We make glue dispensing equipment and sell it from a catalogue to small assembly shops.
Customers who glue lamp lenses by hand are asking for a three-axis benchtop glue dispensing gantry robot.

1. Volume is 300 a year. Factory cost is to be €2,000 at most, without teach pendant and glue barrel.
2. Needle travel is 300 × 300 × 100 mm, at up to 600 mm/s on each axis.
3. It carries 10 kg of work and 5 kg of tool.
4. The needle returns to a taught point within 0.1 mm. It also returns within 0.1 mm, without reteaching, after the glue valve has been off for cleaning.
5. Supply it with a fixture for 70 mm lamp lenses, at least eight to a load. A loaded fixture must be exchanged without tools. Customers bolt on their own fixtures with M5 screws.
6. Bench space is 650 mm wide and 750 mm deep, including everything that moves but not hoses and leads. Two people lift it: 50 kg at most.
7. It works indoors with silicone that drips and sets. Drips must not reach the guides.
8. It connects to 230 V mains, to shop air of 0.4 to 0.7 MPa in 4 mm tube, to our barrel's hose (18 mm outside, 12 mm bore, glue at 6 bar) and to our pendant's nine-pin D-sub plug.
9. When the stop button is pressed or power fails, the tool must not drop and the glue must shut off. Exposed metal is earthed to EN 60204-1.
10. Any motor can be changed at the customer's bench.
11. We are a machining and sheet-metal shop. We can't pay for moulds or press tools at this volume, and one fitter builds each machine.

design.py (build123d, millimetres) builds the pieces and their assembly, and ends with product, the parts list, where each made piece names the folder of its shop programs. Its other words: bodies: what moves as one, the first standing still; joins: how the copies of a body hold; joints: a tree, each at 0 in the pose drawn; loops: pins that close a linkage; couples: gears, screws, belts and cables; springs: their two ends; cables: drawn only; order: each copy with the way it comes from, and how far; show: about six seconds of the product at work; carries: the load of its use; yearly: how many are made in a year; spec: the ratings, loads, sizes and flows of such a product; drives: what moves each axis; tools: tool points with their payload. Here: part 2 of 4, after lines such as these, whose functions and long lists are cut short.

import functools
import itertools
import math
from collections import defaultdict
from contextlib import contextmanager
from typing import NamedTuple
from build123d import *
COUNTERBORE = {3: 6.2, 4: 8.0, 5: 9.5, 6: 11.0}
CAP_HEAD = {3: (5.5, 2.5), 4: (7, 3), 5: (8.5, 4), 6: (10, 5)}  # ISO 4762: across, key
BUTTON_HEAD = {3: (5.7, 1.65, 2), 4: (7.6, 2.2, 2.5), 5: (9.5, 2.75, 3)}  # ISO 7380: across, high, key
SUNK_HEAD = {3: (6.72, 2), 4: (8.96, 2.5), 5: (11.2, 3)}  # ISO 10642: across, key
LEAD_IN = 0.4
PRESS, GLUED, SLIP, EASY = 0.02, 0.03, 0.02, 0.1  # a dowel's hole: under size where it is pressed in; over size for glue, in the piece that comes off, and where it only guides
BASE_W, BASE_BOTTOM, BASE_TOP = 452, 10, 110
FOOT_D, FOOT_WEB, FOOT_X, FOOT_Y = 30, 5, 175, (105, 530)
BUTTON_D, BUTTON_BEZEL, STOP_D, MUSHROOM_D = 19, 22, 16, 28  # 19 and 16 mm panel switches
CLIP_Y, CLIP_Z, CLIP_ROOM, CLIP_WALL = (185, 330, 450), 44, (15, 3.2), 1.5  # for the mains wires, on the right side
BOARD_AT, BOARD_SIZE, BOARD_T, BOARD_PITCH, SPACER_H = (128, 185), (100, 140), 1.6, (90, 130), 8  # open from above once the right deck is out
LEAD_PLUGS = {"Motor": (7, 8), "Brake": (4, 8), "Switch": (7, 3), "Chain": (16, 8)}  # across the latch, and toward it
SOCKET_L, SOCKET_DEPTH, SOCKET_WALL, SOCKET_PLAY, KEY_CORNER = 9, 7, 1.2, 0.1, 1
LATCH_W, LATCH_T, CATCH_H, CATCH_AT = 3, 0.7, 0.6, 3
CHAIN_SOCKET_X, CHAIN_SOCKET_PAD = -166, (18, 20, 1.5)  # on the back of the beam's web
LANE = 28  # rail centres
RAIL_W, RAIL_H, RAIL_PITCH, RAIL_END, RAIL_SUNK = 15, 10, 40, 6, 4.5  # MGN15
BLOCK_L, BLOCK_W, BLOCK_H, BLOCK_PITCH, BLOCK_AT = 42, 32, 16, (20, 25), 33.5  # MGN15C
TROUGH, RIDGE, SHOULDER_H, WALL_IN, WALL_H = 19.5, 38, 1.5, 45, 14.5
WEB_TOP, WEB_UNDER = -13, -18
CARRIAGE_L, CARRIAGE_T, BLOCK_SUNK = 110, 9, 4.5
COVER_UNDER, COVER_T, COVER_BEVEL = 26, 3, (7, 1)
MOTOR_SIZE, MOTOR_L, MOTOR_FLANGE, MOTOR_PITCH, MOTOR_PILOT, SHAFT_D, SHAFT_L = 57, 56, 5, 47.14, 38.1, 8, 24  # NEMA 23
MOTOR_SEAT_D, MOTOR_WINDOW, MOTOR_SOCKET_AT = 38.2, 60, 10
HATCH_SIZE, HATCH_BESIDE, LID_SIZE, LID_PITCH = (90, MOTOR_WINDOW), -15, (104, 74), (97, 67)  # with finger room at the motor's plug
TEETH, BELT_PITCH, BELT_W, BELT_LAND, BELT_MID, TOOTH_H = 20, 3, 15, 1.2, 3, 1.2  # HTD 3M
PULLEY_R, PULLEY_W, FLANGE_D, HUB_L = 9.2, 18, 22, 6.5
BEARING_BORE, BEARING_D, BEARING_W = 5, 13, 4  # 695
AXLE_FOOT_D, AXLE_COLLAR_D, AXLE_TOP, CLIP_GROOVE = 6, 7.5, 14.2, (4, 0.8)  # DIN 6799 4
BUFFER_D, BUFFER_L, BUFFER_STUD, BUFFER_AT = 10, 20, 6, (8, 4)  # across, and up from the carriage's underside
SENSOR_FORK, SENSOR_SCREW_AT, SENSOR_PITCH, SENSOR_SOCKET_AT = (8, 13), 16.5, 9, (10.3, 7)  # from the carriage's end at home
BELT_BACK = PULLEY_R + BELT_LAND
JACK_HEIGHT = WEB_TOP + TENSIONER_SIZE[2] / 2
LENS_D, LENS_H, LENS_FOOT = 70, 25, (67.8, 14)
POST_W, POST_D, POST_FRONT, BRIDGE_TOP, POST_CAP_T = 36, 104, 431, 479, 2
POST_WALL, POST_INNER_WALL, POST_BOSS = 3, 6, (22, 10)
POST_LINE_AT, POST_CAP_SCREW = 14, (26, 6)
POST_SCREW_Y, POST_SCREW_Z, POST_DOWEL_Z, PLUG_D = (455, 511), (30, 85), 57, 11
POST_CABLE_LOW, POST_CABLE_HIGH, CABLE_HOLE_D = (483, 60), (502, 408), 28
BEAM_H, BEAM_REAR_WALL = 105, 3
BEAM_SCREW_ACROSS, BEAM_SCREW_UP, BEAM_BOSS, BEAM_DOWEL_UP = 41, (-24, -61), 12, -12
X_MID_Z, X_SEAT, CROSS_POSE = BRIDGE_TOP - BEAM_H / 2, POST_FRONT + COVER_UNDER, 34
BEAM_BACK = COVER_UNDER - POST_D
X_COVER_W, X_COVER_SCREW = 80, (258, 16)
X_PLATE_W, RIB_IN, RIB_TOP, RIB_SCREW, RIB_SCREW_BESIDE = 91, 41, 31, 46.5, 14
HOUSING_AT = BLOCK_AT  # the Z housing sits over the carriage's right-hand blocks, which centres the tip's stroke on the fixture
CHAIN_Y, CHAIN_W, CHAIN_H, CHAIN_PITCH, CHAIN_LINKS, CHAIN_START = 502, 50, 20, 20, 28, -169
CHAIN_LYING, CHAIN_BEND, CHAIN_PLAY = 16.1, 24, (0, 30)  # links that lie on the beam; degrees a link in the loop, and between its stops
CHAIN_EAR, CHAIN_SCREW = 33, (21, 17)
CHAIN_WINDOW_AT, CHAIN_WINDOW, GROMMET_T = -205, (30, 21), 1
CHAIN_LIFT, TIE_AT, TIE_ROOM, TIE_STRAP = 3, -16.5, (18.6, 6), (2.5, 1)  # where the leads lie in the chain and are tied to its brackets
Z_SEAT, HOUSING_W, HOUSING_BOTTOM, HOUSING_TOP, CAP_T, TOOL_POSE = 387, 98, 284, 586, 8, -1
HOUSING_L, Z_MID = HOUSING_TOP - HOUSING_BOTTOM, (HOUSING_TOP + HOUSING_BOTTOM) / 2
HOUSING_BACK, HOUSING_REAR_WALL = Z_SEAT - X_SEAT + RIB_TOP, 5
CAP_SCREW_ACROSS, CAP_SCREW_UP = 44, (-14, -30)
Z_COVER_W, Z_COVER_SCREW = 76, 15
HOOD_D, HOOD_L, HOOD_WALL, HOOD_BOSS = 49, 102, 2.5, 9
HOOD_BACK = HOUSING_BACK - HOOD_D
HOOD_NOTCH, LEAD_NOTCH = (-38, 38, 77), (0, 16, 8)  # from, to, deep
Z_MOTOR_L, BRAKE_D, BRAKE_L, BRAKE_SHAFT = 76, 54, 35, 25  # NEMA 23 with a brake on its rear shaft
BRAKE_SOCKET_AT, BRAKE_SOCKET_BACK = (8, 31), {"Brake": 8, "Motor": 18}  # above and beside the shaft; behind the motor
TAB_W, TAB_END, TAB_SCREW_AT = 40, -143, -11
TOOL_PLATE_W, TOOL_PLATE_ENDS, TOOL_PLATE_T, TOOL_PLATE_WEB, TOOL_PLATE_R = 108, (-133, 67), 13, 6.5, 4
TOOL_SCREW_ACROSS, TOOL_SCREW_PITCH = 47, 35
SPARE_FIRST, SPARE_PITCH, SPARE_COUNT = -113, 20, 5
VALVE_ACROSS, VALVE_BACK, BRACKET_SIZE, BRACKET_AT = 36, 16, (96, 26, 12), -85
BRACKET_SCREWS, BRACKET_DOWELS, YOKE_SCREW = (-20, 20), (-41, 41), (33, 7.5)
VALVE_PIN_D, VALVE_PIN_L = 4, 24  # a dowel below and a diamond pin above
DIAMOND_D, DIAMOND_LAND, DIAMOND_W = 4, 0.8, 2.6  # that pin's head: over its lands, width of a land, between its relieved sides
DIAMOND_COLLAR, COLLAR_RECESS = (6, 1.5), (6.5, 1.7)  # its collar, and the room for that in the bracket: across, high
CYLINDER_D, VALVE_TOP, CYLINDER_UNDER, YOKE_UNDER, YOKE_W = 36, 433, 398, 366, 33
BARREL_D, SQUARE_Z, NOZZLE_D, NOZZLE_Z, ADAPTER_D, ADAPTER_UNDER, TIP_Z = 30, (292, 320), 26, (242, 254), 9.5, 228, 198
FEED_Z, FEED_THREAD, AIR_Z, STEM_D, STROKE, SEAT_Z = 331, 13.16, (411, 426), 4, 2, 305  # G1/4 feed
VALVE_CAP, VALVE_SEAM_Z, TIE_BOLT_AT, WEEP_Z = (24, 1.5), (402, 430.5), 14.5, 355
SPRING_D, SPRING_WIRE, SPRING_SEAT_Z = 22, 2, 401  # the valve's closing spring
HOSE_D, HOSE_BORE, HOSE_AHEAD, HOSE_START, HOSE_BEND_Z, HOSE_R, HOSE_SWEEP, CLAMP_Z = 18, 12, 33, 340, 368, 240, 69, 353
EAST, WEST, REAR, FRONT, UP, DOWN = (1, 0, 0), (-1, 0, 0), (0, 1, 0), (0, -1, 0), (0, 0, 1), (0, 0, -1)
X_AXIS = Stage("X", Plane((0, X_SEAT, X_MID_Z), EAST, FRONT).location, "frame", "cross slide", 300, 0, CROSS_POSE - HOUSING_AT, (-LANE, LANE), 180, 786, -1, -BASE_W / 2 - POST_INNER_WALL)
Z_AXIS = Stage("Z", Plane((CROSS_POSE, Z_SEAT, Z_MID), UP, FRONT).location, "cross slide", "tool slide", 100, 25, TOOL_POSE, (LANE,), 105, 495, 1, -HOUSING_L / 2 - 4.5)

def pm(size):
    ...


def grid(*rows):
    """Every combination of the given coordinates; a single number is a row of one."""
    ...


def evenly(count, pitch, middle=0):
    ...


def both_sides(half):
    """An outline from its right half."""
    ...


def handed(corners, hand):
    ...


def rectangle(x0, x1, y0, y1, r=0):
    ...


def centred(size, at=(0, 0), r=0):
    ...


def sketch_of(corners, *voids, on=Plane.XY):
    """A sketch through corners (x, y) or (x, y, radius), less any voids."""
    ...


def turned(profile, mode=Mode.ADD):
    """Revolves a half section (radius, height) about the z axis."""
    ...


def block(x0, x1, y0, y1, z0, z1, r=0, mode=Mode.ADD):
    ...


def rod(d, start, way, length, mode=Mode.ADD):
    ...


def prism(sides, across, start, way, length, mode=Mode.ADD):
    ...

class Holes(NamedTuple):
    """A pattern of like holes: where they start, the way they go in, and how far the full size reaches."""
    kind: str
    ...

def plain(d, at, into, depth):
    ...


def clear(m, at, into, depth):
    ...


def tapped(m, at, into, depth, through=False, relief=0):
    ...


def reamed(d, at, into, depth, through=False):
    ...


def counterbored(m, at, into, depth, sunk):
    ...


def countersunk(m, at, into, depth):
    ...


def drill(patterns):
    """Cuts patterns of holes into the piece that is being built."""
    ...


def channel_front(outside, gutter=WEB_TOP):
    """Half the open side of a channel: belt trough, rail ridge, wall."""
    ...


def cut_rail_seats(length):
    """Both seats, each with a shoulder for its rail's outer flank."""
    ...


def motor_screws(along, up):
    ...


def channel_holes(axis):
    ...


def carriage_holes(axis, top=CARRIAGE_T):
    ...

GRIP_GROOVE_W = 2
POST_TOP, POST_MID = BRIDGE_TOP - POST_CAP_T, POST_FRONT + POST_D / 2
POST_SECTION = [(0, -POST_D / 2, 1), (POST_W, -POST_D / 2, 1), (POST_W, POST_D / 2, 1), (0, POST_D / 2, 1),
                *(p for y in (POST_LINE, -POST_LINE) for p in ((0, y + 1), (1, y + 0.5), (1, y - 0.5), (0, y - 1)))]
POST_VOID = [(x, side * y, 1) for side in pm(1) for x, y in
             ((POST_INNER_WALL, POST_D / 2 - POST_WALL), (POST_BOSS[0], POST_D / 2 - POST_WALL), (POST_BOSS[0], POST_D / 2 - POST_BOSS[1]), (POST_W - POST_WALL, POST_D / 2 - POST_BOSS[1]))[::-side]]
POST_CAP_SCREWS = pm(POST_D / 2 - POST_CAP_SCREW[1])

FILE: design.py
def post_holes(hand):
    feet = [(y - POST_MID, z) for y, z in grid(POST_SCREW_Y, POST_SCREW_Z)]
    heads = [(X_SEAT - up - POST_MID, X_MID_Z + across) for up, across in grid(BEAM_SCREW_UP, pm(BEAM_SCREW_ACROSS))]
    jack = [(X_SEAT - JACK_HEIGHT - POST_MID, X_MID_Z)] if hand < 0 else []
    outward = (hand, 0, 0)
    holes = {"base": clear(6, [(0, *p) for p in feet], outward, POST_INNER_WALL),
             "beam": clear(6, [(0, *p) for p in heads], outward, POST_INNER_WALL),
             "dowels": reamed(6 + SLIP, grid(0, [y - POST_MID for y in POST_SCREW_Y], POST_DOWEL_Z), outward, POST_INNER_WALL, True),
             "beam dowels": reamed(6 + SLIP, grid(0, X_SEAT - BEAM_DOWEL_UP - POST_MID, evenly(2, 2 * LANE, X_MID_Z)), outward, POST_INNER_WALL, True),
             "access": plain(PLUG_D, [(hand * POST_W, *p) for p in feet + heads + jack], (-hand, 0, 0), POST_WALL),
             "cover": tapped(3, grid(hand * (X_COVER_SCREW[0] - BASE_W / 2), -POST_D / 2, evenly(2, 2 * X_COVER_SCREW[1], X_MID_Z)), REAR, 6),
             "cap": tapped(3, grid(hand * POST_CAP_SCREW[0], POST_CAP_SCREWS, POST_TOP), DOWN, 8)}
    if hand < 0:
        holes["jack"] = clear(3, [(0, *jack[0])], outward, POST_INNER_WALL)
        holes["cable ways"] = plain(CABLE_HOLE_D, [(0, y - POST_MID, z) for y, z in (POST_CABLE_LOW, POST_CABLE_HIGH)], outward, POST_INNER_WALL)
    return holes


def post(hand):
    """A hollow post; its screws are reached through plugged holes in the outer wall."""
    with BuildPart() as upright:
        extrude(sketch_of(POST_SECTION, POST_VOID, on=Plane.XY.offset(BASE_BOTTOM)), POST_TOP - BASE_BOTTOM)
        if hand < 0:
            mirror(about=Plane.YZ, mode=Mode.REPLACE)
        drill(post_holes(hand))
    return upright.part


def make_left_post():
    return post(-1)


def make_right_post():
    return post(1)


POST_CAP_OUTLINE = rectangle(0, POST_W, *pm(POST_D / 2), 1)
POST_CAP_HOLES = {"post": clear(3, grid(POST_CAP_SCREW[0], POST_CAP_SCREWS, POST_CAP_T), DOWN, POST_CAP_T)}


def make_post_cap():
    with BuildPart() as cap:
        extrude(sketch_of(POST_CAP_OUTLINE), POST_CAP_T)
        drill(POST_CAP_HOLES)
    return cap.part


BEAM_BOSS_IN, BEAM_TOP_INSIDE = BEAM_SCREW_ACROSS - BEAM_BOSS / 2, WALL_IN + 2.5
BEAM_LINES = (-5, -19)  # two fine grooves along the top and the underside
BEAM_SECTION = both_sides([*channel_front(BEAM_H / 2), *(p for w in BEAM_LINES for p in ((BEAM_H / 2, w + 0.8), (BEAM_H / 2 - 0.6, w), (BEAM_H / 2, w - 0.8))), (BEAM_H / 2, BEAM_BACK, 1)])
BEAM_VOID = both_sides([(BEAM_BOSS_IN, WEB_UNDER, 1), (BEAM_BOSS_IN, BEAM_SCREW_UP[0] - BEAM_BOSS / 2, 2), (BEAM_TOP_INSIDE, BEAM_SCREW_UP[0] - BEAM_BOSS / 2, 2),
                        (BEAM_TOP_INSIDE, BEAM_SCREW_UP[1] + BEAM_BOSS / 2, 2), (BEAM_BOSS_IN, BEAM_SCREW_UP[1] + BEAM_BOSS / 2, 2), (BEAM_BOSS_IN, BEAM_SCREW_UP[1] - BEAM_BOSS / 2, 2),
                        (BEAM_TOP_INSIDE, BEAM_SCREW_UP[1] - BEAM_BOSS / 2, 2), (BEAM_TOP_INSIDE, BEAM_BACK + BEAM_REAR_WALL, 2)])
BEAM_HATCH_AT = pm(X_AXIS.motor_at + HATCH_BESIDE)  # behind the chain's plug, and behind the motor
BEAM_HATCHES = [centred(HATCH_SIZE, (x, 0), 5.5) for x in BEAM_HATCH_AT]
BEAM_CHAIN_WINDOW = centred(CHAIN_WINDOW, (CHAIN_WINDOW_AT, X_SEAT - CHAIN_Y), 5.5)
BEAM_HOLES = {**channel_holes(X_AXIS),
              "lids": tapped(3, grid([x for mid in BEAM_HATCH_AT for x in evenly(2, LID_PITCH[0], mid)], pm(LID_PITCH[1] / 2), BEAM_BACK), UP, BEAM_REAR_WALL, True),
              "chain": tapped(3, grid(CHAIN_START - CHAIN_SCREW[0], BEAM_H / 2, evenly(2, 2 * CHAIN_SCREW[1], X_SEAT - CHAIN_Y)), FRONT, 7),
              "left post": tapped(6, grid(-BASE_W / 2, pm(BEAM_SCREW_ACROSS), BEAM_SCREW_UP), EAST, 16),
              "right post": tapped(6, grid(BASE_W / 2, pm(BEAM_SCREW_ACROSS), BEAM_SCREW_UP), WEST, 16),
              "left dowels": reamed(6 - PRESS, grid(-BASE_W / 2, pm(LANE), BEAM_DOWEL_UP), EAST, 8),
              "right dowels": reamed(6 - PRESS, grid(BASE_W / 2, pm(LANE), BEAM_DOWEL_UP), WEST, 8)}


def make_beam():
    """The X channel in front; behind it a closed box that holds the motor and the leads. Two dowels in each milled end set it square and level in the posts"""
    with BuildPart() as beam:
        extrude(sketch_of(BEAM_SECTION, BEAM_VOID, on=Plane.YZ), BASE_W / 2, both=True)
        cut_rail_seats(BASE_W)
        for hatch in BEAM_HATCHES:
            extrude(sketch_of(hatch, on=Plane.XY.offset(BEAM_BACK)), BEAM_REAR_WALL, mode=Mode.SUBTRACT)
        extrude(sketch_of(BEAM_CHAIN_WINDOW, on=Plane.XZ.offset(-BEAM_H / 2)), BEAM_H / 2 - WALL_IN, mode=Mode.SUBTRACT)
        drill(BEAM_HOLES)
    return beam.part


LID_OUTLINE = centred(LID_SIZE, r=3)
LID_HOLES = {"corners": clear(3, grid(pm(LID_PITCH[0] / 2), pm(LID_PITCH[1] / 2), POST_CAP_T), DOWN, POST_CAP_T)}


def make_motor_lid():
    """Closes a hatch through which the X or the Y motor is changed, or the chain's leads are unplugged"""
    with BuildPart() as lid:
        extrude(sketch_of(LID_OUTLINE), POST_CAP_T)
        drill(LID_HOLES)
    return lid.part


def cover_section(width):
    return both_sides([(width / 2, 0), (width / 2, COVER_T - COVER_BEVEL[1]), (width / 2 - COVER_BEVEL[0], COVER_T)])


X_COVER_L = BASE_W + 2 * POST_W
X_COVER_HOLES = {"posts": clear(3, grid(pm(X_COVER_SCREW[0]), pm(X_COVER_SCREW[1]), COVER_T), DOWN, COVER_T)}


def make_x_cover():
    with BuildPart() as cover:
        extrude(sketch_of(cover_section(X_COVER_W), on=Plane.YZ), X_COVER_L / 2, both=True)
        drill(X_COVER_HOLES)
    return cover.part


RIB_H, RIB_START = RIB_TOP - BLOCK_H, HOUSING_AT - HOUSING_W / 2
X_CARRIAGE_OUTLINE = [(u, side * v, r) for side in pm(1) for u, v, r in
                      ((CARRIAGE_L / 2, BEAM_H / 2, 2), (RIB_START, BEAM_H / 2, 0.5), (RIB_START, X_PLATE_W / 2, 6.2), (-CARRIAGE_L / 2, X_PLATE_W / 2, 2))[::side]]
X_CARRIAGE_HOLES = {**carriage_holes(X_AXIS, RIB_H),
                    "housing": tapped(5, grid(evenly(2, 2 * RIB_SCREW_BESIDE, HOUSING_AT), pm(RIB_SCREW), RIB_H), DOWN, RIB_H, True),
                    "housing dowels": reamed(5 - PRESS, grid(HOUSING_AT, pm(RIB_SCREW), RIB_H), DOWN, 8)}


def make_x_carriage():
    """Runs behind the cover; a rib above it and one below carry the Z housing"""
    with BuildPart() as carriage:
        extrude(sketch_of(X_CARRIAGE_OUTLINE), RIB_H)
        block(*pm(CARRIAGE_L / 2), *pm(RIB_IN), CARRIAGE_T, RIB_H, mode=Mode.SUBTRACT)
        block(-CARRIAGE_L / 2, RIB_START, *pm(BEAM_H / 2), CARRIAGE_T, RIB_H, mode=Mode.SUBTRACT)
        drill(X_CARRIAGE_HOLES)
    return carriage.part


# ================================================================ Z axis
HOUSING_SECTION = both_sides([*channel_front(HOUSING_W / 2, -8), (HOUSING_W / 2, HOUSING_BACK, 1)])
HOUSING_VOID = rectangle(*pm(RIDGE + 1.5), HOUSING_BACK + HOUSING_REAR_WALL, WEB_UNDER, 1)
HOUSING_WINDOW = rectangle(Z_AXIS.motor_at - MOTOR_WINDOW / 2, HOUSING_L / 2 + 10, *pm(MOTOR_WINDOW / 2), 5.5)
HOUSING_NOTCH = rectangle(HOUSING_L / 2 - LEAD_NOTCH[2], HOUSING_L / 2 + 10, *LEAD_NOTCH[:2], 3.5)
RIB_SCREWS = evenly(2, 2 * RIB_SCREW, X_MID_Z - Z_MID)
HOUSING_HOLES = {**channel_holes(Z_AXIS),
                 "access": plain(COUNTERBORE[5], grid(RIB_SCREWS, pm(RIB_SCREW_BESIDE), WEB_TOP), DOWN, WEB_TOP - WEB_UNDER),
                 "carriage": clear(5, grid(RIB_SCREWS, pm(RIB_SCREW_BESIDE), HOUSING_BACK), UP, HOUSING_REAR_WALL),
                 "carriage dowels": reamed(5 + SLIP, grid(RIB_SCREWS, 0, HOUSING_BACK), UP, HOUSING_REAR_WALL, True),
                 "top cap": tapped(3, grid(HOUSING_L / 2, pm(CAP_SCREW_ACROSS), CAP_SCREW_UP), WEST, 10),
                 "bottom cap": tapped(3, grid(-HOUSING_L / 2, pm(CAP_SCREW_ACROSS), CAP_SCREW_UP), EAST, 10)}


def make_z_housing():
    """Its four screws are reached beside the belt, so the Z unit comes off the X carriage once its leads are unplugged and the chain is off."""
    with BuildPart() as housing:
        extrude(sketch_of(HOUSING_SECTION, HOUSING_VOID, on=Plane.YZ), HOUSING_L / 2, both=True)
        cut_rail_seats(HOUSING_L)
        extrude(sketch_of(HOUSING_WINDOW, on=Plane.XY.offset(HOUSING_BACK)), HOUSING_REAR_WALL, mode=Mode.SUBTRACT)
        extrude(sketch_of(HOUSING_NOTCH, on=Plane.XY.offset(WEB_UNDER)), WEB_TOP - WEB_UNDER, mode=Mode.SUBTRACT)
        drill(HOUSING_HOLES)
    return housing.part


HOOD_SCREWS = (HOUSING_BACK - HOOD_BOSS / 2, HOOD_BACK + HOOD_BOSS / 2)
HOOD_SECTION = [*both_sides([(HOUSING_W / 2 - HOOD_BOSS, HOOD_BACK + HOOD_WALL, 1), (HOUSING_W / 2 - HOOD_BOSS, HOOD_BACK + HOOD_BOSS, 2), (HOUSING_W / 2 - HOOD_WALL, HOOD_BACK + HOOD_BOSS, 1),
                             (HOUSING_W / 2 - HOOD_WALL, HOUSING_BACK - HOOD_BOSS, 1), (HOUSING_W / 2 - HOOD_BOSS, HOUSING_BACK - HOOD_BOSS, 2), (HOUSING_W / 2 - HOOD_BOSS, HOUSING_BACK, 1),
                             (HOUSING_W / 2, HOUSING_BACK, 1), (HOUSING_W / 2, HOOD_BACK, 2)])]
HOOD_CUT = rectangle(-HOOD_NOTCH[2], 10, *HOOD_NOTCH[:2], 3.5)
HOOD_HOLES = {"top cap": tapped(3, grid(0, pm(CAP_SCREW_ACROSS), HOOD_SCREWS), WEST, 10)}


def make_motor_hood():
    """Hangs from the top cap over the Z motor, open below for cooling air. The brake stands out through its back"""
    with BuildPart() as hood:
        extrude(sketch_of(HOOD_SECTION, on=Plane.YZ), -HOOD_L)
        extrude(sketch_of(HOOD_CUT, on=Plane.XY.offset(HOOD_BACK)), HOOD_WALL + 1, mode=Mode.SUBTRACT)
        drill(HOOD_HOLES)
    return hood.part


CAP_NOSE = [(Z_COVER_W / 2, COVER_UNDER), (Z_COVER_W / 2, WALL_H, 3.2), (HOUSING_W / 2, WALL_H, 1)]
CAP_COVER_SCREWS = tapped(3, grid(pm(Z_COVER_SCREW), COVER_UNDER, CAP_T / 2), FRONT, 7)
TOP_CAP_OUTLINE = both_sides([*CAP_NOSE, (HOUSING_W / 2, HOOD_BACK, 2), (TAB_W / 2, HOOD_BACK, 3.2), (TAB_W / 2, TAB_END, 2)])
TOP_CAP_HOLES = {"housing": countersunk(3, grid(pm(CAP_SCREW_ACROSS), CAP_SCREW_UP, CAP_T), DOWN, CAP_T),
                 "hood": countersunk(3, grid(pm(CAP_SCREW_ACROSS), HOOD_SCREWS, CAP_T), DOWN, CAP_T),
                 "chain": tapped(3, grid(TAB_SCREW_AT, evenly(2, 2 * CHAIN_SCREW[1], Z_SEAT - CHAIN_Y), 0), UP, 4.8),
                 "cover": CAP_COVER_SCREWS}
BOTTOM_CAP_OUTLINE = both_sides([*CAP_NOSE, (HOUSING_W / 2, HOUSING_BACK, 1)])
BOTTOM_CAP_HOLES = {"housing": countersunk(3, grid(pm(CAP_SCREW_ACROSS), CAP_SCREW_UP, CAP_T), DOWN, CAP_T),
                    "jack": counterbored(3, [(0, JACK_HEIGHT, CAP_T)], DOWN, CAP_T, CAP_T + HOUSING_L / 2 + Z_AXIS.jack_at),
                    "cover": CAP_COVER_SCREWS}


def make_top_cap():
    """Closes housing and hood; its tab carries the moving end of the cable chain."""
    with BuildPart() as cap:
        extrude(sketch_of(TOP_CAP_OUTLINE), CAP_T)
        drill(TOP_CAP_HOLES)
    return cap.part


def make_bottom_cap():
    with BuildPart() as cap:
        extrude(sketch_of(BOTTOM_CAP_OUTLINE), CAP_T)
        drill(BOTTOM_CAP_HOLES)
    return cap.part


Z_COVER_L = HOUSING_L + 2 * CAP_T
Z_COVER_HOLES = {"caps": clear(3, grid(pm(HOUSING_L / 2 + CAP_T / 2), pm(Z_COVER_SCREW), COVER_T), DOWN, COVER_T)}


def make_z_cover():
    with BuildPart() as cover:
        extrude(sketch_of(cover_section(Z_COVER_W), on=Plane.YZ), Z_COVER_L / 2, both=True)
        drill(Z_COVER_HOLES)
    return cover.part


Z_SLIDE_OUTLINE = centred((CARRIAGE_L, TOOL_PLATE_W - 2), r=2)
Z_SLIDE_HOLES = {**carriage_holes(Z_AXIS),
                 "tool plate": tapped(5, grid(pm(TOOL_SCREW_PITCH / 2), pm(TOOL_SCREW_ACROSS), CARRIAGE_T), DOWN, CARRIAGE_T, True),
                 "tool plate dowels": reamed(4 - PRESS, grid(0, pm(TOOL_SCREW_ACROSS), CARRIAGE_T), DOWN, CARRIAGE_T, True)}


def make_z_slide():
    """Runs behind the cover and stands out of both slots"""
    with BuildPart() as slide:
        extrude(sketch_of(Z_SLIDE_OUTLINE), CARRIAGE_T)
        drill(Z_SLIDE_HOLES)
    return slide.part


TOOL_PLATE_OUTLINE = rectangle(*TOOL_PLATE_ENDS, *pm(TOOL_PLATE_W / 2), TOOL_PLATE_R)
TOOL_RECESS_W, TOOL_RECESS_H = Z_COVER_W + 3, TOOL_PLATE_T - TOOL_PLATE_WEB
TOOL_PLATE_HOLES = {"slide": counterbored(5, grid(evenly(2, TOOL_SCREW_PITCH), pm(TOOL_SCREW_ACROSS), TOOL_PLATE_T), DOWN, TOOL_PLATE_T, 5.5),
                    "other heights": counterbored(5, grid(evenly(2, 3 * TOOL_SCREW_PITCH), pm(TOOL_SCREW_ACROSS), TOOL_PLATE_T), DOWN, TOOL_PLATE_T, 5.5),
                    "dowels": reamed(4 + SLIP, grid(evenly(3, TOOL_SCREW_PITCH), pm(TOOL_SCREW_ACROSS), 0), UP, 6),
                    "spare": tapped(4, grid([SPARE_FIRST + k * SPARE_PITCH for k in range(SPARE_COUNT)], 0, TOOL_PLATE_T), DOWN, TOOL_PLATE_WEB, True),
                    "bracket": tapped(4, grid([BRACKET_AT + u for u in BRACKET_SCREWS], VALVE_ACROSS, TOOL_PLATE_T), DOWN, TOOL_PLATE_WEB, True),
                    "valve dowels": reamed(VALVE_PIN_D - PRESS, grid([BRACKET_AT + u for u in BRACKET_DOWELS], VALVE_ACROSS, TOOL_PLATE_T), DOWN, TOOL_PLATE_WEB, True)}


def make_tool_plate():
    """Straddles the Z cover, and can be set one hole higher or lower."""
    with BuildPart() as plate:
        extrude(sketch_of(TOOL_PLATE_OUTLINE), TOOL_PLATE_T)
        block(*TOOL_PLATE_ENDS, *pm(TOOL_RECESS_W / 2), 0, TOOL_RECESS_H, mode=Mode.SUBTRACT)
        drill(TOOL_PLATE_HOLES)
    return plate.part


BRACKET_OUTLINE = centred(BRACKET_SIZE, r=2)
BRACKET_HOLES = {"tool plate": counterbored(4, grid(BRACKET_SCREWS, 0, BRACKET_SIZE[2]), DOWN, BRACKET_SIZE[2], 6.5),
                 "dowels": reamed(VALVE_PIN_D + SLIP, grid(BRACKET_DOWELS, 0, BRACKET_SIZE[2]), DOWN, BRACKET_SIZE[2], True),
                 "collar": Holes("plain", COLLAR_RECESS[0], grid(BRACKET_DOWELS[1], 0, 0), UP, COLLAR_RECESS[1], through=False),
                 "valve": tapped(4, grid(YOKE_SCREW[0], pm(YOKE_SCREW[1]), BRACKET_SIZE[2]), DOWN, BRACKET_SIZE[2], True)}


def make_valve_bracket():
    """Stands between the tool plate and the valve. A dowel and a diamond pin pass through it into the valve's back, so the tip returns to its place after cleaning"""
    with BuildPart() as bracket:
        extrude(sketch_of(BRACKET_OUTLINE), BRACKET_SIZE[2])
        drill(BRACKET_HOLES)
    return bracket.part


BOARD_OUTLINE = centred(BOARD_SIZE, r=3)
BOARD_HOLES = {"spacers": plain(3.2, grid(evenly(2, BOARD_PITCH[0]), evenly(3, BOARD_PITCH[1] / 2), BOARD_T), DOWN, BOARD_T)}


def make_controller_board():
    """Three-axis step generator with the pendant's port, the inputs and the outputs for valve and brake"""
    with BuildPart() as board:
        extrude(sketch_of(BOARD_OUTLINE), BOARD_T)
        drill(BOARD_HOLES)
    return board.part

# ================================================================ bought parts
@functools.cache
def make_screw(style, d, length):
    shank = [(0, -length), (d / 2 - 0.1 * d, -length), (d / 2, 0.1 * d - length)]
    with BuildPart() as screw:
        if style == "Cap":
            (across, key), top = CAP_HEAD[d], d
            turned([*shank, (d / 2, 0), (across / 2, 0), (across / 2, 0.9 * d), (across / 2 - 0.1 * d, d), (0, d)])
        elif style == "Button":
            across, top, key = BUTTON_HEAD[d]
            turned([*shank, (d / 2, 0), (across / 2, 0), (across / 2, 0.15 * top), (0.4 * across, 0.65 * top), (0.24 * across, top), (0, top)])
        elif style == "Countersunk":
            (across, key), top = SUNK_HEAD[d], 0
            turned([*shank, (d / 2, (d - across) / 2), (across / 2, 0), (0, 0)])
        else:
            key, top = d / 2, 0
            turned([*shank, (d / 2, 0), (0, 0)])
        prism(6, key, (0, 0, top), DOWN, 0.4 * d, Mode.SUBTRACT)
    return screw.part


@functools.cache
def make_dowel(d, length):
    with BuildPart() as dowel:
        turned([(0, 0), (0.4 * d, 0), (d / 2, 0.1 * d), (d / 2, length - 0.1 * d), (0.4 * d, length), (0, length)])
    return dowel.part


DIAMOND_L = VALVE_PIN_L - TOOL_PLATE_WEB - DIAMOND_COLLAR[1]


def make_diamond_pin():
    """Its two lands keep the valve from turning about the dowel; it is relieved along x, toward the dowel, so the pitch of the valve's holes may vary"""
    shank, collar, head, neck = VALVE_PIN_D / 2, DIAMOND_COLLAR[0] / 2, DIAMOND_D / 2, VALVE_PIN_L - DIAMOND_L
    land = (DIAMOND_LAND / 2, math.sqrt(head ** 2 - (DIAMOND_LAND / 2) ** 2))
    with BuildPart() as pin:
        turned([(0, 0), (shank - LEAD_IN, 0), (shank, LEAD_IN), (shank, TOOL_PLATE_WEB), (collar, TOOL_PLATE_WEB), (collar, neck), (head, neck),
                (head, VALVE_PIN_L - LEAD_IN), (head - LEAD_IN, VALVE_PIN_L), (0, VALVE_PIN_L)])
        relief = [(DIAMOND_W / 2, 0), land, (land[0], collar), (collar, collar), (collar, -collar), (land[0], -collar), (land[0], -land[1])]
        for hand in pm(1):
            extrude(sketch_of(handed(relief, hand), on=Plane.XY.offset(neck)), DIAMOND_L, dir=UP, mode=Mode.SUBTRACT)
    return pin.part


def make_foot():
    with BuildPart() as foot:
        turned([(2.6, 0), (FOOT_D / 2, 0), (FOOT_D / 2 - 2, -BASE_BOTTOM, 1.5), (5.5, -BASE_BOTTOM), (5.5, -FOOT_WEB), (2.6, -FOOT_WEB)])
    return foot.part


def snap_fingers(d, grip, wall):
    """A slit sleeve whose barbs catch behind a wall."""
    r = d / 2
    turned([(r - wall, 0), (r, 0), (r, -grip), (r + 0.35, -grip), (r - 0.4, -grip - 1.5), (r - wall, -grip - 1.5)])
    for slit in ((d + 2, 1.5), (1.5, d + 2)):
        extrude(sketch_of(centred(slit)), -grip - 1.5, mode=Mode.SUBTRACT)


def make_hole_plug():
    with BuildPart() as plug:
        snap_fingers(PLUG_D, POST_WALL, 0.7)
        turned([(0, 0), (PLUG_D / 2 + 1, 0), (PLUG_D / 2 + 0.5, 0.8), (0, 0.8)])
    return plug.part


def make_cable_bush(grip):
    with BuildPart() as bush:
        snap_fingers(CABLE_HOLE_D, grip, 1.2)
        turned(rectangle(CABLE_HOLE_D / 2 - 1.2, CABLE_HOLE_D / 2 + 2, 0, 1.5))
    return bush.part


def rail_section(play):
    side = RAIL_W / 2 + play
    return both_sides([(side, 0), (side, 6 + play), (side - 1.2, 6.6 + play), (side - 1.2, 7.8 - play), (side, 8.4 - play), (side, RAIL_H + play)])


def rail_holes(axis):
    return counterbored(3, grid(evenly(axis.rail_screws, RAIL_PITCH), 0, RAIL_H), DOWN, RAIL_H, RAIL_SUNK)


def make_rail(axis):
    with BuildPart() as rail:
        extrude(sketch_of(rail_section(0), on=Plane.YZ), axis.rail_length / 2, both=True)
        drill({"bed": rail_holes(axis)})
    return rail.part


BLOCK_THREADS = Holes("plain", 3, grid(pm(BLOCK_PITCH[0] / 2), pm(BLOCK_PITCH[1] / 2), BLOCK_H), DOWN, 4)


def make_guide_block():
    with BuildPart() as guide:
        block(*pm(13.5), *pm(BLOCK_W / 2), 4, BLOCK_H)
        block(*pm(BLOCK_L / 2), *pm(BLOCK_W / 2 - 0.4), 4, BLOCK_H - 0.4, 1)  # ball returns and wipers
        extrude(sketch_of(rail_section(0.03), on=Plane.YZ), BLOCK_L, both=True, mode=Mode.SUBTRACT)
        drill({"carriage": BLOCK_THREADS})
    return guide.part


def keyed(kind, play=0):
    """A plug's section, with one corner cut off."""
    w, h = (size / 2 + play for size in LEAD_PLUGS[kind])
    return [(-w, -h), (w - KEY_CORNER, -h), (w, KEY_CORNER - h), (w, h), (-w, h)]


def lead_socket(kind, mouth):
    """Adds a socket to the piece that is being built. The mouth's z points out, its y to the catch."""
    outside = [size + 2 * SOCKET_WALL for size in LEAD_PLUGS[kind]]
    top = outside[1] / 2
    extrude(sketch_of(centred(outside), on=mouth), -SOCKET_L)
    extrude(sketch_of(keyed(kind, SOCKET_PLAY), on=mouth), -SOCKET_DEPTH, mode=Mode.SUBTRACT)
    catch = [(top, -CATCH_AT), (top + CATCH_H, -CATCH_AT), (top + CATCH_H, 0.5 - CATCH_AT), (top, -0.5)]
    extrude(sketch_of(catch, on=Plane(mouth.origin, mouth.y_dir, mouth.x_dir)), LATCH_W / 2, both=True)


def make_lead_plug(kind):
    """About its socket's mouth. Its latch rides over the catch, and lets go when its tail is pressed."""
    back, hook = LEAD_PLUGS[kind][1] / 2, -CATCH_AT - SOCKET_PLAY
    barb = back + SOCKET_WALL + SOCKET_PLAY
    arm = barb + CATCH_H
    with BuildPart() as plug:
        extrude(sketch_of(keyed(kind)), SOCKET_DEPTH, both=True)
        latch = [(back, 3), (arm, 3), (arm, hook), (barb, hook), (barb, hook - 0.5), (arm + LATCH_T, hook - 2), (arm + LATCH_T, SOCKET_DEPTH), (arm, SOCKET_DEPTH), (arm, 4), (back, 4)]
        extrude(sketch_of(latch, on=Plane.YZ), LATCH_W / 2, both=True)
    return plug.part


CHAIN_SOCKET = Plane((0, 0, CHAIN_SOCKET_PAD[2] + SOCKET_WALL + LEAD_PLUGS["Chain"][1] / 2), REAR, EAST)


def make_chain_socket():
    """Stands on its adhesive pad. The leads that flex in the chain end here, so they are changed without opening post or base."""
    length, width, thick = CHAIN_SOCKET_PAD
    with BuildPart() as socket:
        block(-length, 0, *pm(width / 2), 0, thick, 1)
        lead_socket("Chain", CHAIN_SOCKET)
    return socket.part


MOTOR_HOLES = clear(4, motor_screws(0, -MOTOR_FLANGE), UP, MOTOR_FLANGE)
MOTOR_SOCKET = Plane((-MOTOR_SIZE / 2 - SOCKET_L, 0, MOTOR_SOCKET_AT - MOTOR_L), REAR, WEST)
BRAKE_SOCKETS = {kind: Plane((*BRAKE_SOCKET_AT, -Z_MOTOR_L - back), DOWN, EAST) for kind, back in BRAKE_SOCKET_BACK.items()}


def rotor_section(length, tail, play):
    """The tail is how far the shaft stands out of the motor's back."""
    shaft, iron, end = SHAFT_D / 2 + play, 15 + 4 * play, -length - tail - play
    return [(0, end), (shaft, end), (shaft, 12 - length - play), (iron, 12 - length - play), (iron, play - 12), (shaft, play - 12), (shaft, SHAFT_L - 0.5), (shaft - 0.5, SHAFT_L), (0, SHAFT_L)]


ROTOR, Z_ROTOR = (MOTOR_L, -3), (Z_MOTOR_L, BRAKE_SHAFT)


def motor_case(length, tail):
    block(*pm(MOTOR_SIZE / 2), *pm(MOTOR_SIZE / 2), -length, 0, 4)
    for x, y in grid(pm(MOTOR_SIZE / 2), pm(MOTOR_SIZE / 2)):
        extrude(sketch_of(centred((19, 19), (x, y), 4), on=Plane.XY.offset(-MOTOR_FLANGE)), -length, mode=Mode.SUBTRACT)
    turned([(0, 0), (MOTOR_PILOT / 2, 0), (MOTOR_PILOT / 2, 1.6 - LEAD_IN), (MOTOR_PILOT / 2 - LEAD_IN, 1.6), (0, 1.6)])
    turned(rotor_section(length, tail, 0.05), Mode.SUBTRACT)
    drill({"flange": MOTOR_HOLES})


def make_motor():
    with BuildPart() as motor:
        motor_case(*ROTOR)
        lead_socket("Motor", MOTOR_SOCKET)
    return motor.part


def make_z_motor():
    with BuildPart() as motor:
        motor_case(*Z_ROTOR)
    return motor.part


def make_z_brake():
    """Its springs clamp the motor's rear shaft unless its coil is fed: 2 N m, or 209 N at the slide, which weighs 64 N with the rated tool"""
    end, (up, beside) = -Z_MOTOR_L - BRAKE_L, BRAKE_SOCKET_AT
    with BuildPart() as brake:
        turned([(0, -Z_MOTOR_L), (BRAKE_D / 2, -Z_MOTOR_L), (BRAKE_D / 2, end, 2), (0, end)])
        block(-up - SOCKET_L, up - SOCKET_L, BRAKE_D / 4, beside + LEAD_PLUGS["Motor"][1] / 2 + SOCKET_WALL, end + 10, -Z_MOTOR_L - 3, 1)  # terminal box
        turned(rotor_section(*Z_ROTOR, 0.05), Mode.SUBTRACT)
        for kind, mouth in BRAKE_SOCKETS.items():
            lead_socket(kind, mouth)
    return brake.part


SHAFT_FLAT = SHAFT_D / 2 - 0.5


def make_motor_rotor(length, tail):
    with BuildPart() as rotor:
        turned(rotor_section(length, tail, 0))
        block(SHAFT_FLAT, SHAFT_D, *pm(SHAFT_D), 4, SHAFT_L, mode=Mode.SUBTRACT)
    return rotor.part


def toothed_wheel():
    """Flanges and 20 HTD 3M grooves, standing on z = 0."""
    turned([(0, 0), (FLANGE_D / 2, 0), (FLANGE_D / 2, 1), (PULLEY_R, 1), (PULLEY_R, PULLEY_W - 1), (FLANGE_D / 2, PULLEY_W - 1), (FLANGE_D / 2, PULLEY_W), (0, PULLEY_W)])
    with BuildSketch(Plane.XY.offset(1)) as grooves:
        with PolarLocations(PULLEY_R - TOOTH_H + GRIP_GROOVE_W / 2, TEETH):
            Circle(GRIP_GROOVE_W / 2)
    extrude(grooves.sketch, PULLEY_W - 2, mode=Mode.SUBTRACT)


SET_SCREW_L = 5
SET_SCREWS = (Holes("plain", 3, [(SHAFT_FLAT + SET_SCREW_L, 0, -HUB_L / 2)], WEST, SET_SCREW_L), Holes("plain", 3, [(0, SHAFT_D / 2 + SET_SCREW_L, -HUB_L / 2)], FRONT, SET_SCREW_L))


def make_drive_pulley():
    with BuildPart() as pulley:
        toothed_wheel()
        rod(2 * PULLEY_R, (0, 0, 0), DOWN, HUB_L)
        rod(SHAFT_D, (0, 0, -HUB_L), UP, HUB_L + PULLEY_W, Mode.SUBTRACT)
        for way in (EAST, REAR):
            rod(3, (0, 0, -HUB_L / 2), way, FLANGE_D, Mode.SUBTRACT)
    return pulley.part


def make_idler_pulley():
    seat = (BEARING_D - 0.012) / 2
    with BuildPart() as idler:
        toothed_wheel()
        turned([(0, 0), (seat, 0), (seat, BEARING_W), (seat - 1, BEARING_W), (seat - 1, PULLEY_W - BEARING_W), (seat, PULLEY_W - BEARING_W), (seat, PULLEY_W), (0, PULLEY_W)], Mode.SUBTRACT)
    return idler.part


def make_ring(bore, outside, width):
    with BuildPart() as ring:
        turned(rectangle(bore / 2, outside / 2, 0, width))
    return ring.part


def make_e_clip():
    with BuildPart() as clip:
        turned(rectangle(CLIP_GROOVE[0] / 2, 4.5, 0, 0.7))
        extrude(sketch_of([(0, -1.7), (1.2, -1.7), (5, -2.6), (5, 2.6), (1.2, 1.7), (0, 1.7)]), 0.7, mode=Mode.SUBTRACT)
    return clip.part


def make_belt(axis):
    """About the motor's axis; teeth on the return strand only"""
    span = axis.motor_at - axis.idler_at
    with BuildPart() as belt:
        with BuildSketch():
            with Locations((-span / 2, 0)):
                SlotCenterToCenter(span, 2 * BELT_BACK)
                SlotCenterToCenter(span, 2 * PULLEY_R, mode=Mode.SUBTRACT)
            with Locations(*grid([-u for u in range(BELT_PITCH, int(span) - 1, BELT_PITCH)], -(PULLEY_R - TOOTH_H + 0.9))):
                Circle(0.9)
        extrude(amount=BELT_W / 2, both=True)
    return belt.part


def make_buffer():
    """Meets the channel's end wall 1 mm past the limit, and gives 5 mm if the loaded slide strikes at full speed."""
    with BuildPart() as buffer:
        turned([(0, -BUFFER_STUD), (2, -BUFFER_STUD), (2, 0), (BUFFER_D / 2, 0), (BUFFER_D / 2, BUFFER_L, 1), (0, BUFFER_L)])
    return buffer.part


def make_buffer_spacer(axis):
    with BuildPart() as spacer:
        prism(6, 7, (0, 0, 0), UP, axis.standoff)
        rod(4, (0, 0, 0), DOWN, BUFFER_STUD)
        rod(4, (0, 0, axis.standoff), DOWN, BUFFER_STUD + 2, Mode.SUBTRACT)
    return spacer.part


SENSOR_HOLES = clear(3, grid(SENSOR_SCREW_AT, pm(SENSOR_PITCH / 2), 3), DOWN, 3)
SENSOR_SOCKET = Plane((SENSOR_SOCKET_AT[0], RAIL_W / 2, SENSOR_SOCKET_AT[1]), DOWN, REAR)


def make_home_switch():
    with BuildPart() as switch:
        block(SENSOR_FORK[0], SENSOR_SCREW_AT + 3.5, *pm(RAIL_W / 2), 0, 3)
        block(*SENSOR_FORK, *pm(RAIL_W / 2), 0, 23)
        block(*SENSOR_FORK, *pm(2.5), 14, 23, mode=Mode.SUBTRACT)
        lead_socket("Switch", SENSOR_SOCKET)
        drill({"base": SENSOR_HOLES})
    return switch.part


def chain_headings(x):
    """Degrees of each link from the fixed end on, with the cross slide at x: the loop rolls half as far."""
    return [min(max(CHAIN_BEND * (k + 0.5 - CHAIN_LYING - x / CHAIN_PITCH / 2), 0), 180) for k in range(CHAIN_LINKS)]


CHAIN_WALL, CHAIN_BAR, CHAIN_PIN_D, CHAIN_PIN_L, CHAIN_LAP, CHAIN_GAP, CHAIN_EAR_T, CHAIN_FIRST_MOVING = 5, 2, 6, 1.9, 5, 0.1, 4, 12
CHAIN_PIVOTS = list(itertools.accumulate((Vector(CHAIN_PITCH, 0, 0).rotate(Axis.Y, -angle) for angle in chain_headings(0)), initial=Vector(CHAIN_START, CHAIN_Y, BRIDGE_TOP + CHAIN_H / 2)))
CHAIN_EAR_TOP = HOUSING_TOP - CHAIN_PIVOTS[-1].Z
CHAIN_FOOT_HOLES = clear(3, grid(-CHAIN_SCREW[0], pm(CHAIN_SCREW[1]), 3 - CHAIN_H / 2), DOWN, 3)
CHAIN_HEAD_HOLES = clear(3, grid(CROSS_POSE - TAB_SCREW_AT - CHAIN_PIVOTS[-1].X, pm(CHAIN_SCREW[1]), CHAIN_EAR_TOP - CHAIN_EAR_T), UP, CHAIN_EAR_T)


def chain_cheeks(outline, **pivots):
    """Both side plates, round about each pivot and halved there: the inner half with a pin, or the outer half with an eye."""
    inside, middle, outside = (CHAIN_W / 2 - share * CHAIN_WALL for share in (1, 0.5, 0))
    for side in pm(1):
        extrude(sketch_of(outline, on=Plane.XZ.offset(-side * inside)), CHAIN_WALL, dir=(0, side, 0))
        for x in pivots.values():
            rod(CHAIN_H, (x, side * inside, 0), (0, side, 0), CHAIN_WALL)
        for kind, x in pivots.items():
            start, end = (middle - CHAIN_GAP, outside) if kind == "pin" else (inside, middle + CHAIN_GAP)
            rod(CHAIN_H + 2 * CHAIN_GAP, (x, side * start, 0), (0, side, 0), end - start, Mode.SUBTRACT)
            block(x - CHAIN_LAP, x + CHAIN_LAP, *sorted((side * start, side * end)), *pm(CHAIN_H / 2), mode=Mode.SUBTRACT)
            if kind == "pin":
                rod(CHAIN_PIN_D, (x, side * start, 0), (0, side, 0), CHAIN_PIN_L)
            else:
                rod(CHAIN_PIN_D + 2 * CHAIN_GAP, (x, side * middle, 0), (0, side, 0), CHAIN_PIN_L, Mode.SUBTRACT)


def chain_bar(middle, length, side):
    block(middle - length / 2, middle + length / 2, *pm(CHAIN_W / 2 - CHAIN_WALL), *sorted((side * CHAIN_H / 2, side * (CHAIN_H / 2 - CHAIN_BAR))))


def tie_bar(lift):
    """A bar across an end bracket, with a tongue to which the leads are tied."""
    top = lift - TIE_ROOM[1] / 2
    block(TIE_AT + 3, TIE_AT + 6, *pm(CHAIN_W / 2 - CHAIN_WALL), top - CHAIN_BAR, top)
    block(TIE_AT - 2.5, TIE_AT + 3, *pm(TIE_ROOM[0] / 2), top - CHAIN_BAR, top)


def make_cable_tie():
    """About the middle of the leads."""
    (w, h), (wide, thick) = TIE_ROOM, TIE_STRAP
    room = rectangle(*pm(w / 2), -h / 2 - CHAIN_BAR, h / 2)
    with BuildPart() as tie:
        extrude(sketch_of(rectangle(*pm(w / 2 + thick), -h / 2 - CHAIN_BAR - thick, h / 2 + thick, thick), room, on=Plane.YZ), wide / 2, both=True)
        block(*pm(2), *pm(2.2), -h / 2 - CHAIN_BAR - 4, -h / 2 - CHAIN_BAR - thick)  # its lock
    return tie.part


def grommet(size, r, wall, under):
    """Lines a slot in a wall that lies below z = 0, with a lip on top and one underneath."""
    def ring(grow, z0, z1):
        outer, inner = (centred([s + 2 * g for s in size], r=r + g) for g in (grow, -GROMMET_T))
        extrude(sketch_of(outer, inner, on=Plane.XY.offset(z0)), z1 - z0)
    ring(0, -wall, 0)
    ring(GROMMET_T, 0, GROMMET_T)
    ring(under, -wall - GROMMET_T, -wall)


def make_beam_grommet():
    with BuildPart() as oval:
        grommet(CHAIN_WINDOW, 5.5, BEAM_H / 2 - BEAM_TOP_INSIDE, 0.4)
    return oval.part


def make_hood_grommet():
    """Open toward the top cap."""
    with BuildPart() as strip:
        grommet((2 * HOOD_NOTCH[2], HOOD_NOTCH[1] - HOOD_NOTCH[0]), 3.5, HOOD_WALL, GROMMET_T)
        split(bisect_by=Plane.YZ, keep=Keep.BOTTOM)
    return strip.part


def make_wire_clip():
    (w, h), t = CLIP_ROOM, CLIP_WALL
    with BuildPart() as clip:
        extrude(sketch_of([(-w / 2 - t, 0), (w / 2 + t, 0), (w / 2 + t, t), (-w / 2, t), (-w / 2, t + h), (w / 2, t + h), (w / 2, t + 1), (w / 2 + t, t + 1),
                           (w / 2 + t, 2 * t + h, t), (-w / 2 - t, 2 * t + h, t)], on=Plane.XZ), 7, both=True)
    return clip.part


def make_chain_link():
    with BuildPart() as link:
        chain_cheeks(rectangle(0, CHAIN_PITCH, *pm(CHAIN_H / 2)), eye=0, pin=CHAIN_PITCH)
        for side in pm(1):
            chain_bar(CHAIN_PITCH / 2, 7, side)
        block(2, CHAIN_PITCH - 2, *pm(CHAIN_W / 2 - CHAIN_WALL - 0.3), -CHAIN_H / 2, CHAIN_BAR - CHAIN_H / 2)
    return link.part


def make_chain_foot():
    h = CHAIN_H / 2
    with BuildPart() as foot:
        chain_cheeks([(0, h), (1 - h, h), (-CHAIN_EAR, 3 - h), (-CHAIN_EAR, -h), (0, -h)], pin=0)
        tie_bar(CHAIN_LIFT)
        for side in pm(1):
            block(-CHAIN_EAR, -h - 1, *sorted((side * (CHAIN_SCREW[1] - 5), side * CHAIN_W / 2)), -h, 3 - h)
        drill({"beam": CHAIN_FOOT_HOLES})
    return foot.part


def make_chain_head():
    h, reach, under = CHAIN_H / 2, 4 - CHAIN_EAR, CHAIN_EAR_TOP - CHAIN_EAR_T
    with BuildPart() as head:
        chain_cheeks([(0, h), (-h - 0.5, h), (-h - 0.5, CHAIN_EAR_TOP), (reach, CHAIN_EAR_TOP), (reach, under), (-h - 5, -h), (0, -h)], eye=0)
        tie_bar(-CHAIN_LIFT)
        for side in pm(1):
            block(reach, -h - 1, *sorted((side * (CHAIN_SCREW[1] - 5), side * CHAIN_W / 2)), under, CHAIN_EAR_TOP)
        drill({"top cap": CHAIN_HEAD_HOLES})
    return head.part


YOKE_WEB, PISTON_D, PISTON_Z, FEED_FACE, LUER = 7, 28, (417, 423), BARREL_D / 2 + 2, (4.2, 7)
LUER_THREAD, LUER_PITCH, LUER_LOCK_L = 7.8, 2.5, 5  # Luer lock, ISO 80369-7
BRACKET_Z = Z_MID + TOOL_POSE + BRACKET_AT
YOKE_HOLES = clear(4, grid(pm(YOKE_SCREW[1]), VALVE_BACK - YOKE_WEB, BRACKET_Z + YOKE_SCREW[0]), REAR, YOKE_WEB)
VALVE_DOWEL_HOLES = reamed(VALVE_PIN_D + SLIP, grid(0, VALVE_BACK, [BRACKET_Z + u for u in BRACKET_DOWELS]), FRONT, YOKE_WEB, True)
AIR_FACE = CYLINDER_D / 2 + 1


def make_valve_body():
    """Air cylinder, open yoke, fluid chamber and nozzle; the stem's cone shuts upward against the seat and draws glue back."""
    stem, cap, cap_top = STEM_D / 2 + 0.03, VALVE_CAP[0] / 2, VALVE_TOP + VALVE_CAP[1]
    with BuildPart() as valve:
        block(*pm(YOKE_W / 2), *pm(VALVE_BACK), *SQUARE_Z)
        turned([(0, SQUARE_Z[0]), (YOKE_W, SQUARE_Z[0]), (YOKE_W, SQUARE_Z[0] + 4), (BARREL_D / 2, SQUARE_Z[1]), (0, SQUARE_Z[1])], Mode.INTERSECT)
        turned([(0, ADAPTER_UNDER - LUER[1]), (LUER[0] / 2, ADAPTER_UNDER - LUER[1]), (LUER[0] / 2, ADAPTER_UNDER), (ADAPTER_D / 2, ADAPTER_UNDER, 0.4), (ADAPTER_D / 2, NOZZLE_Z[0]),
                (ADAPTER_D / 2 + 2, NOZZLE_Z[0]), (NOZZLE_D / 2, NOZZLE_Z[1], 10), (NOZZLE_D / 2, SQUARE_Z[0]), (BARREL_D / 2, SQUARE_Z[0]), (BARREL_D / 2, CYLINDER_UNDER),
                (CYLINDER_D / 2, CYLINDER_UNDER), (CYLINDER_D / 2, VALVE_TOP, 1), (cap, VALVE_TOP), (cap, cap_top, 1), (0, cap_top)])
        block(*pm(YOKE_W / 2), *pm(VALVE_BACK), YOKE_UNDER, CYLINDER_UNDER, 3)
        block(*pm(YOKE_W / 2 - 5), -VALVE_BACK, VALVE_BACK - YOKE_WEB, YOKE_UNDER + 5, CYLINDER_UNDER - 5, mode=Mode.SUBTRACT)
        prism(6, 11, (0, 0, YOKE_UNDER), UP, 11)  # gland nut
        for z in VALVE_SEAM_Z:  # where the cylinder meets its end covers
            turned([(CYLINDER_D / 2 - 0.4, z), (CYLINDER_D / 2 + 0.1, z - 0.5), (CYLINDER_D / 2 + 0.1, z + 0.5)], Mode.SUBTRACT)
        for x, y in grid(pm(TIE_BOLT_AT), pm(TIE_BOLT_AT)):  # tie bolts
            rod(9, (x, y, CYLINDER_UNDER), UP, VALVE_TOP - CYLINDER_UNDER - 1)
            rod(CAP_HEAD[3][0], (x, y, CYLINDER_UNDER), UP, VALVE_TOP - CYLINDER_UNDER + 1)
            prism(6, CAP_HEAD[3][1], (x, y, VALVE_TOP + 1), DOWN, 1.5, Mode.SUBTRACT)
        rod(2, (0, -BARREL_D / 2, WEEP_Z), REAR, 6, Mode.SUBTRACT)  # weep hole
        rod(18, (0, 0, FEED_Z), FRONT, FEED_FACE)
        for z in AIR_Z:
            rod(9, (0, 0, z), EAST, AIR_FACE)
        turned([(0, ADAPTER_UNDER - LUER[1]), (1.4, ADAPTER_UNDER - LUER[1]), (1.4, NOZZLE_Z[0]), (6, NOZZLE_Z[1]), (6, SEAT_Z), (3.5, SEAT_Z), (3.5, SEAT_Z + 3), (5, SEAT_Z + 5), (5, FEED_Z + 6), (stem, FEED_Z + 6),
                (stem, PISTON_Z[0] - STROKE), (5, PISTON_Z[0] - STROKE), (5, SPRING_SEAT_Z), (PISTON_D / 2 + 0.03, SPRING_SEAT_Z), (PISTON_D / 2 + 0.03, AIR_Z[1] + 3), (0, AIR_Z[1] + 3)], Mode.SUBTRACT)
        turned(rectangle(LUER[0] / 2, LUER_THREAD / 2, ADAPTER_UNDER, ADAPTER_UNDER + LUER_LOCK_L), Mode.SUBTRACT)
        rod(7, (0, 0, FEED_Z), FRONT, FEED_FACE, Mode.SUBTRACT)
        rod(FEED_THREAD, (0, -FEED_FACE, FEED_Z), REAR, 10, Mode.SUBTRACT)
        for z in AIR_Z:
            rod(5, (AIR_FACE, 0, z), WEST, 6, Mode.SUBTRACT)
        drill({"bracket": YOKE_HOLES, "dowels": VALVE_DOWEL_HOLES})
    return valve.part


def make_valve_stem():
    with BuildPart() as stem:
        turned([(0, SEAT_Z - 4), (4.5, SEAT_Z - 3), (4.5, SEAT_Z - 1), (STEM_D / 2, SEAT_Z + 1.5), (STEM_D / 2, PISTON_Z[0]), (PISTON_D / 2, PISTON_Z[0]), (PISTON_D / 2, PISTON_Z[1]), (0, PISTON_Z[1])])
    return stem.part


def make_valve_spring():
    """Three active coils, 25 long when free: it holds the stem shut with 52 N against the 16 N of glue at 6 bar, and pushes 64 N when open"""
    with BuildPart() as spring:
        turned(rectangle(SPRING_D / 2 - SPRING_WIRE, SPRING_D / 2, 0, PISTON_Z[0] - SPRING_SEAT_Z))
    return spring.part


def make_tip():
    """A tapered tip, twisted into the valve's Luer lock."""
    length = ADAPTER_UNDER - TIP_Z
    with BuildPart() as tip:
        turned([(LUER[0] / 2, LUER_LOCK_L), (LUER_THREAD / 2, LUER_LOCK_L), (LUER_THREAD / 2, 0), (3.2, 0), (3, -LUER[1] - 1), (1.1, -length), (0.7, -length), (LUER[0] / 2, -LUER[1] - 1)])
    return tip.part


BARB_AT, BARB_TOP = HOSE_AHEAD - FEED_FACE, HOSE_BEND_Z - FEED_Z - 4


def barb_step():
    """The ramp of one ridge, as what is turned away."""
    with BuildPart() as step:
        turned([(HOSE_BORE / 2 + 0.1, 0), (HOSE_BORE / 2 + 0.1, 3), (HOSE_BORE / 2 - 0.6, 3)])
    return step.part


def make_hose_elbow():
    """G1/4 into the valve, with a barb that points up."""
    with BuildPart() as elbow:
        rod(FEED_THREAD, (0, 0, 0), REAR, 8)
        prism(6, 16, (0, 0, 0), FRONT, 5)
        rod(14, (0, 0, 0), FRONT, BARB_AT)
        with Locations((0, -BARB_AT, 0)):
            Sphere(7.3)
        rod(16, (0, -BARB_AT, 1), UP, HOSE_START - FEED_Z - 1)
        rod(HOSE_BORE + 0.04, (0, -BARB_AT, 1), UP, BARB_TOP)
        with Locations(*grid(0, -BARB_AT, [BARB_TOP - 2 - 6 * k for k in range(4)])):
            add(barb_step(), mode=Mode.SUBTRACT)
        rod(8, (0, 8, 0), FRONT, BARB_AT + 9, Mode.SUBTRACT)
        rod(9, (0, -BARB_AT, -4.5), UP, BARB_TOP + 6, Mode.SUBTRACT)
    return elbow.part


def make_glue_hose():
    """Comes from the pressure barrel, which stands apart."""
    straight = HOSE_BEND_Z - HOSE_START
    with BuildPart() as hose:
        with BuildSketch(Plane.XY.offset(straight)) as wall:
            Circle(HOSE_D / 2)
            Circle(HOSE_BORE / 2, mode=Mode.SUBTRACT)
        revolve(axis=Axis((HOSE_R, 0, straight), REAR), revolution_arc=HOSE_SWEEP)
        extrude(wall.sketch, -straight)
    return hose.part


def make_hose_clamp():
    with BuildPart() as clamp:
        rod(HOSE_D + 1.6, (0, 0, -4.5), UP, 9)
        rod(9, (-8, -HOSE_D / 2 - 4, 0), EAST, 17)
        prism(6, 7, (-8, -HOSE_D / 2 - 4, 0), WEST, 8)
        block(-16, -14.5, -HOSE_D / 2 - 9, -HOSE_D / 2 + 1, *pm(0.6), mode=Mode.SUBTRACT)  # the screw's slot
        block(9, 13, -HOSE_D / 2 - 0.8, -HOSE_D / 2, *pm(4.5))
        block(0, 9, -HOSE_D / 2 - 0.8, -HOSE_D / 2, *pm(4.5))
        rod(HOSE_D, (0, 0, -4.5), UP, 9, Mode.SUBTRACT)
    return clamp.part


AIR_SOCKET = (12, 0, 8)


def make_air_elbow():
    """M5 push-in elbow for 4 mm tube."""
    with BuildPart() as elbow:
        rod(5, (0, 0, 0), DOWN, 3.5)
        prism(6, 8, (0, 0, 0), UP, 3)
        rod(7.5, (0, 0, 0), UP, 12.5)
        rod(8, AIR_SOCKET, WEST, AIR_SOCKET[0])
        rod(4, AIR_SOCKET, WEST, AIR_SOCKET[0] - 3, Mode.SUBTRACT)
        rod(2, AIR_SOCKET, WEST, AIR_SOCKET[0], Mode.SUBTRACT)
        rod(2.4, (0, 0, -3.5), UP, 13, Mode.SUBTRACT)
    return elbow.part


def make_lens():
    """The work: a clear lamp lens with a glue channel round its rim."""
    foot, shoulder, r = LENS_FOOT[0] / 2, LENS_FOOT[1], LENS_D / 2
    with BuildPart() as lens:
        turned([(0, 0), (foot, 0, 1), (foot, shoulder), (r, shoulder), (r, shoulder + 3), (r - 1, shoulder + 4), (r, shoulder + 5), (r, LENS_H - 2, 1), (r - 3, LENS_H - 2), (r - 3, LENS_H - 5), (r - 8, LENS_H - 5),
                (r - 8, LENS_H, 1), (r - 12, LENS_H, 1), (r - 12, 3, 3), (0, 3)])
    return lens.part


SWITCH_DEPTH, CAP_D = 32, 13


def make_button():
    with BuildPart() as button:
        turned([(0, -SWITCH_DEPTH), (7.5, -SWITCH_DEPTH), (7.5, -20), (BUTTON_D / 2, -20), (BUTTON_D / 2, 0), (BUTTON_BEZEL / 2, 0), (BUTTON_BEZEL / 2, 0.6), (BUTTON_BEZEL / 2 - 1.5, 2),
                (CAP_D / 2 + 1.5, 2), (CAP_D / 2 + 1.5, 1.2), (CAP_D / 2, 1.2), (CAP_D / 2, -4), (0, -4)])
    return button.part


def make_button_cap():
    with BuildPart() as cap:
        turned([(0, -4), (CAP_D / 2, -4), (CAP_D / 2, 2.2, 0.5), (0, 2.2)])
    return cap.part


def make_panel_nut(d):
    with BuildPart() as nut:
        prism(6, d + 3, (0, 0, 0), DOWN, 3)
        rod(d, (0, 0, 0), DOWN, 3, Mode.SUBTRACT)
    return nut.part


def make_stop_switch():
    with BuildPart() as switch:
        turned([(0, -SWITCH_DEPTH), (7.5, -SWITCH_DEPTH), (7.5, -14), (STOP_D / 2, -14), (STOP_D / 2, 0), (9.5, 0), (9.5, 7, 1), (4, 7), (4, 0), (0, 0)])
    return switch.part


def make_stop_mushroom():
    with BuildPart() as mushroom:
        turned([(0, 0), (4, 0), (4, 10), (MUSHROOM_D / 2, 10, 1), (MUSHROOM_D / 2, 17, 2.5), (MUSHROOM_D / 4, 19.5, 15), (0, 19.5)])
    return mushroom.part


ROCKER_DEPTH, ROCKER_TABS = 33, (7, 3.5)
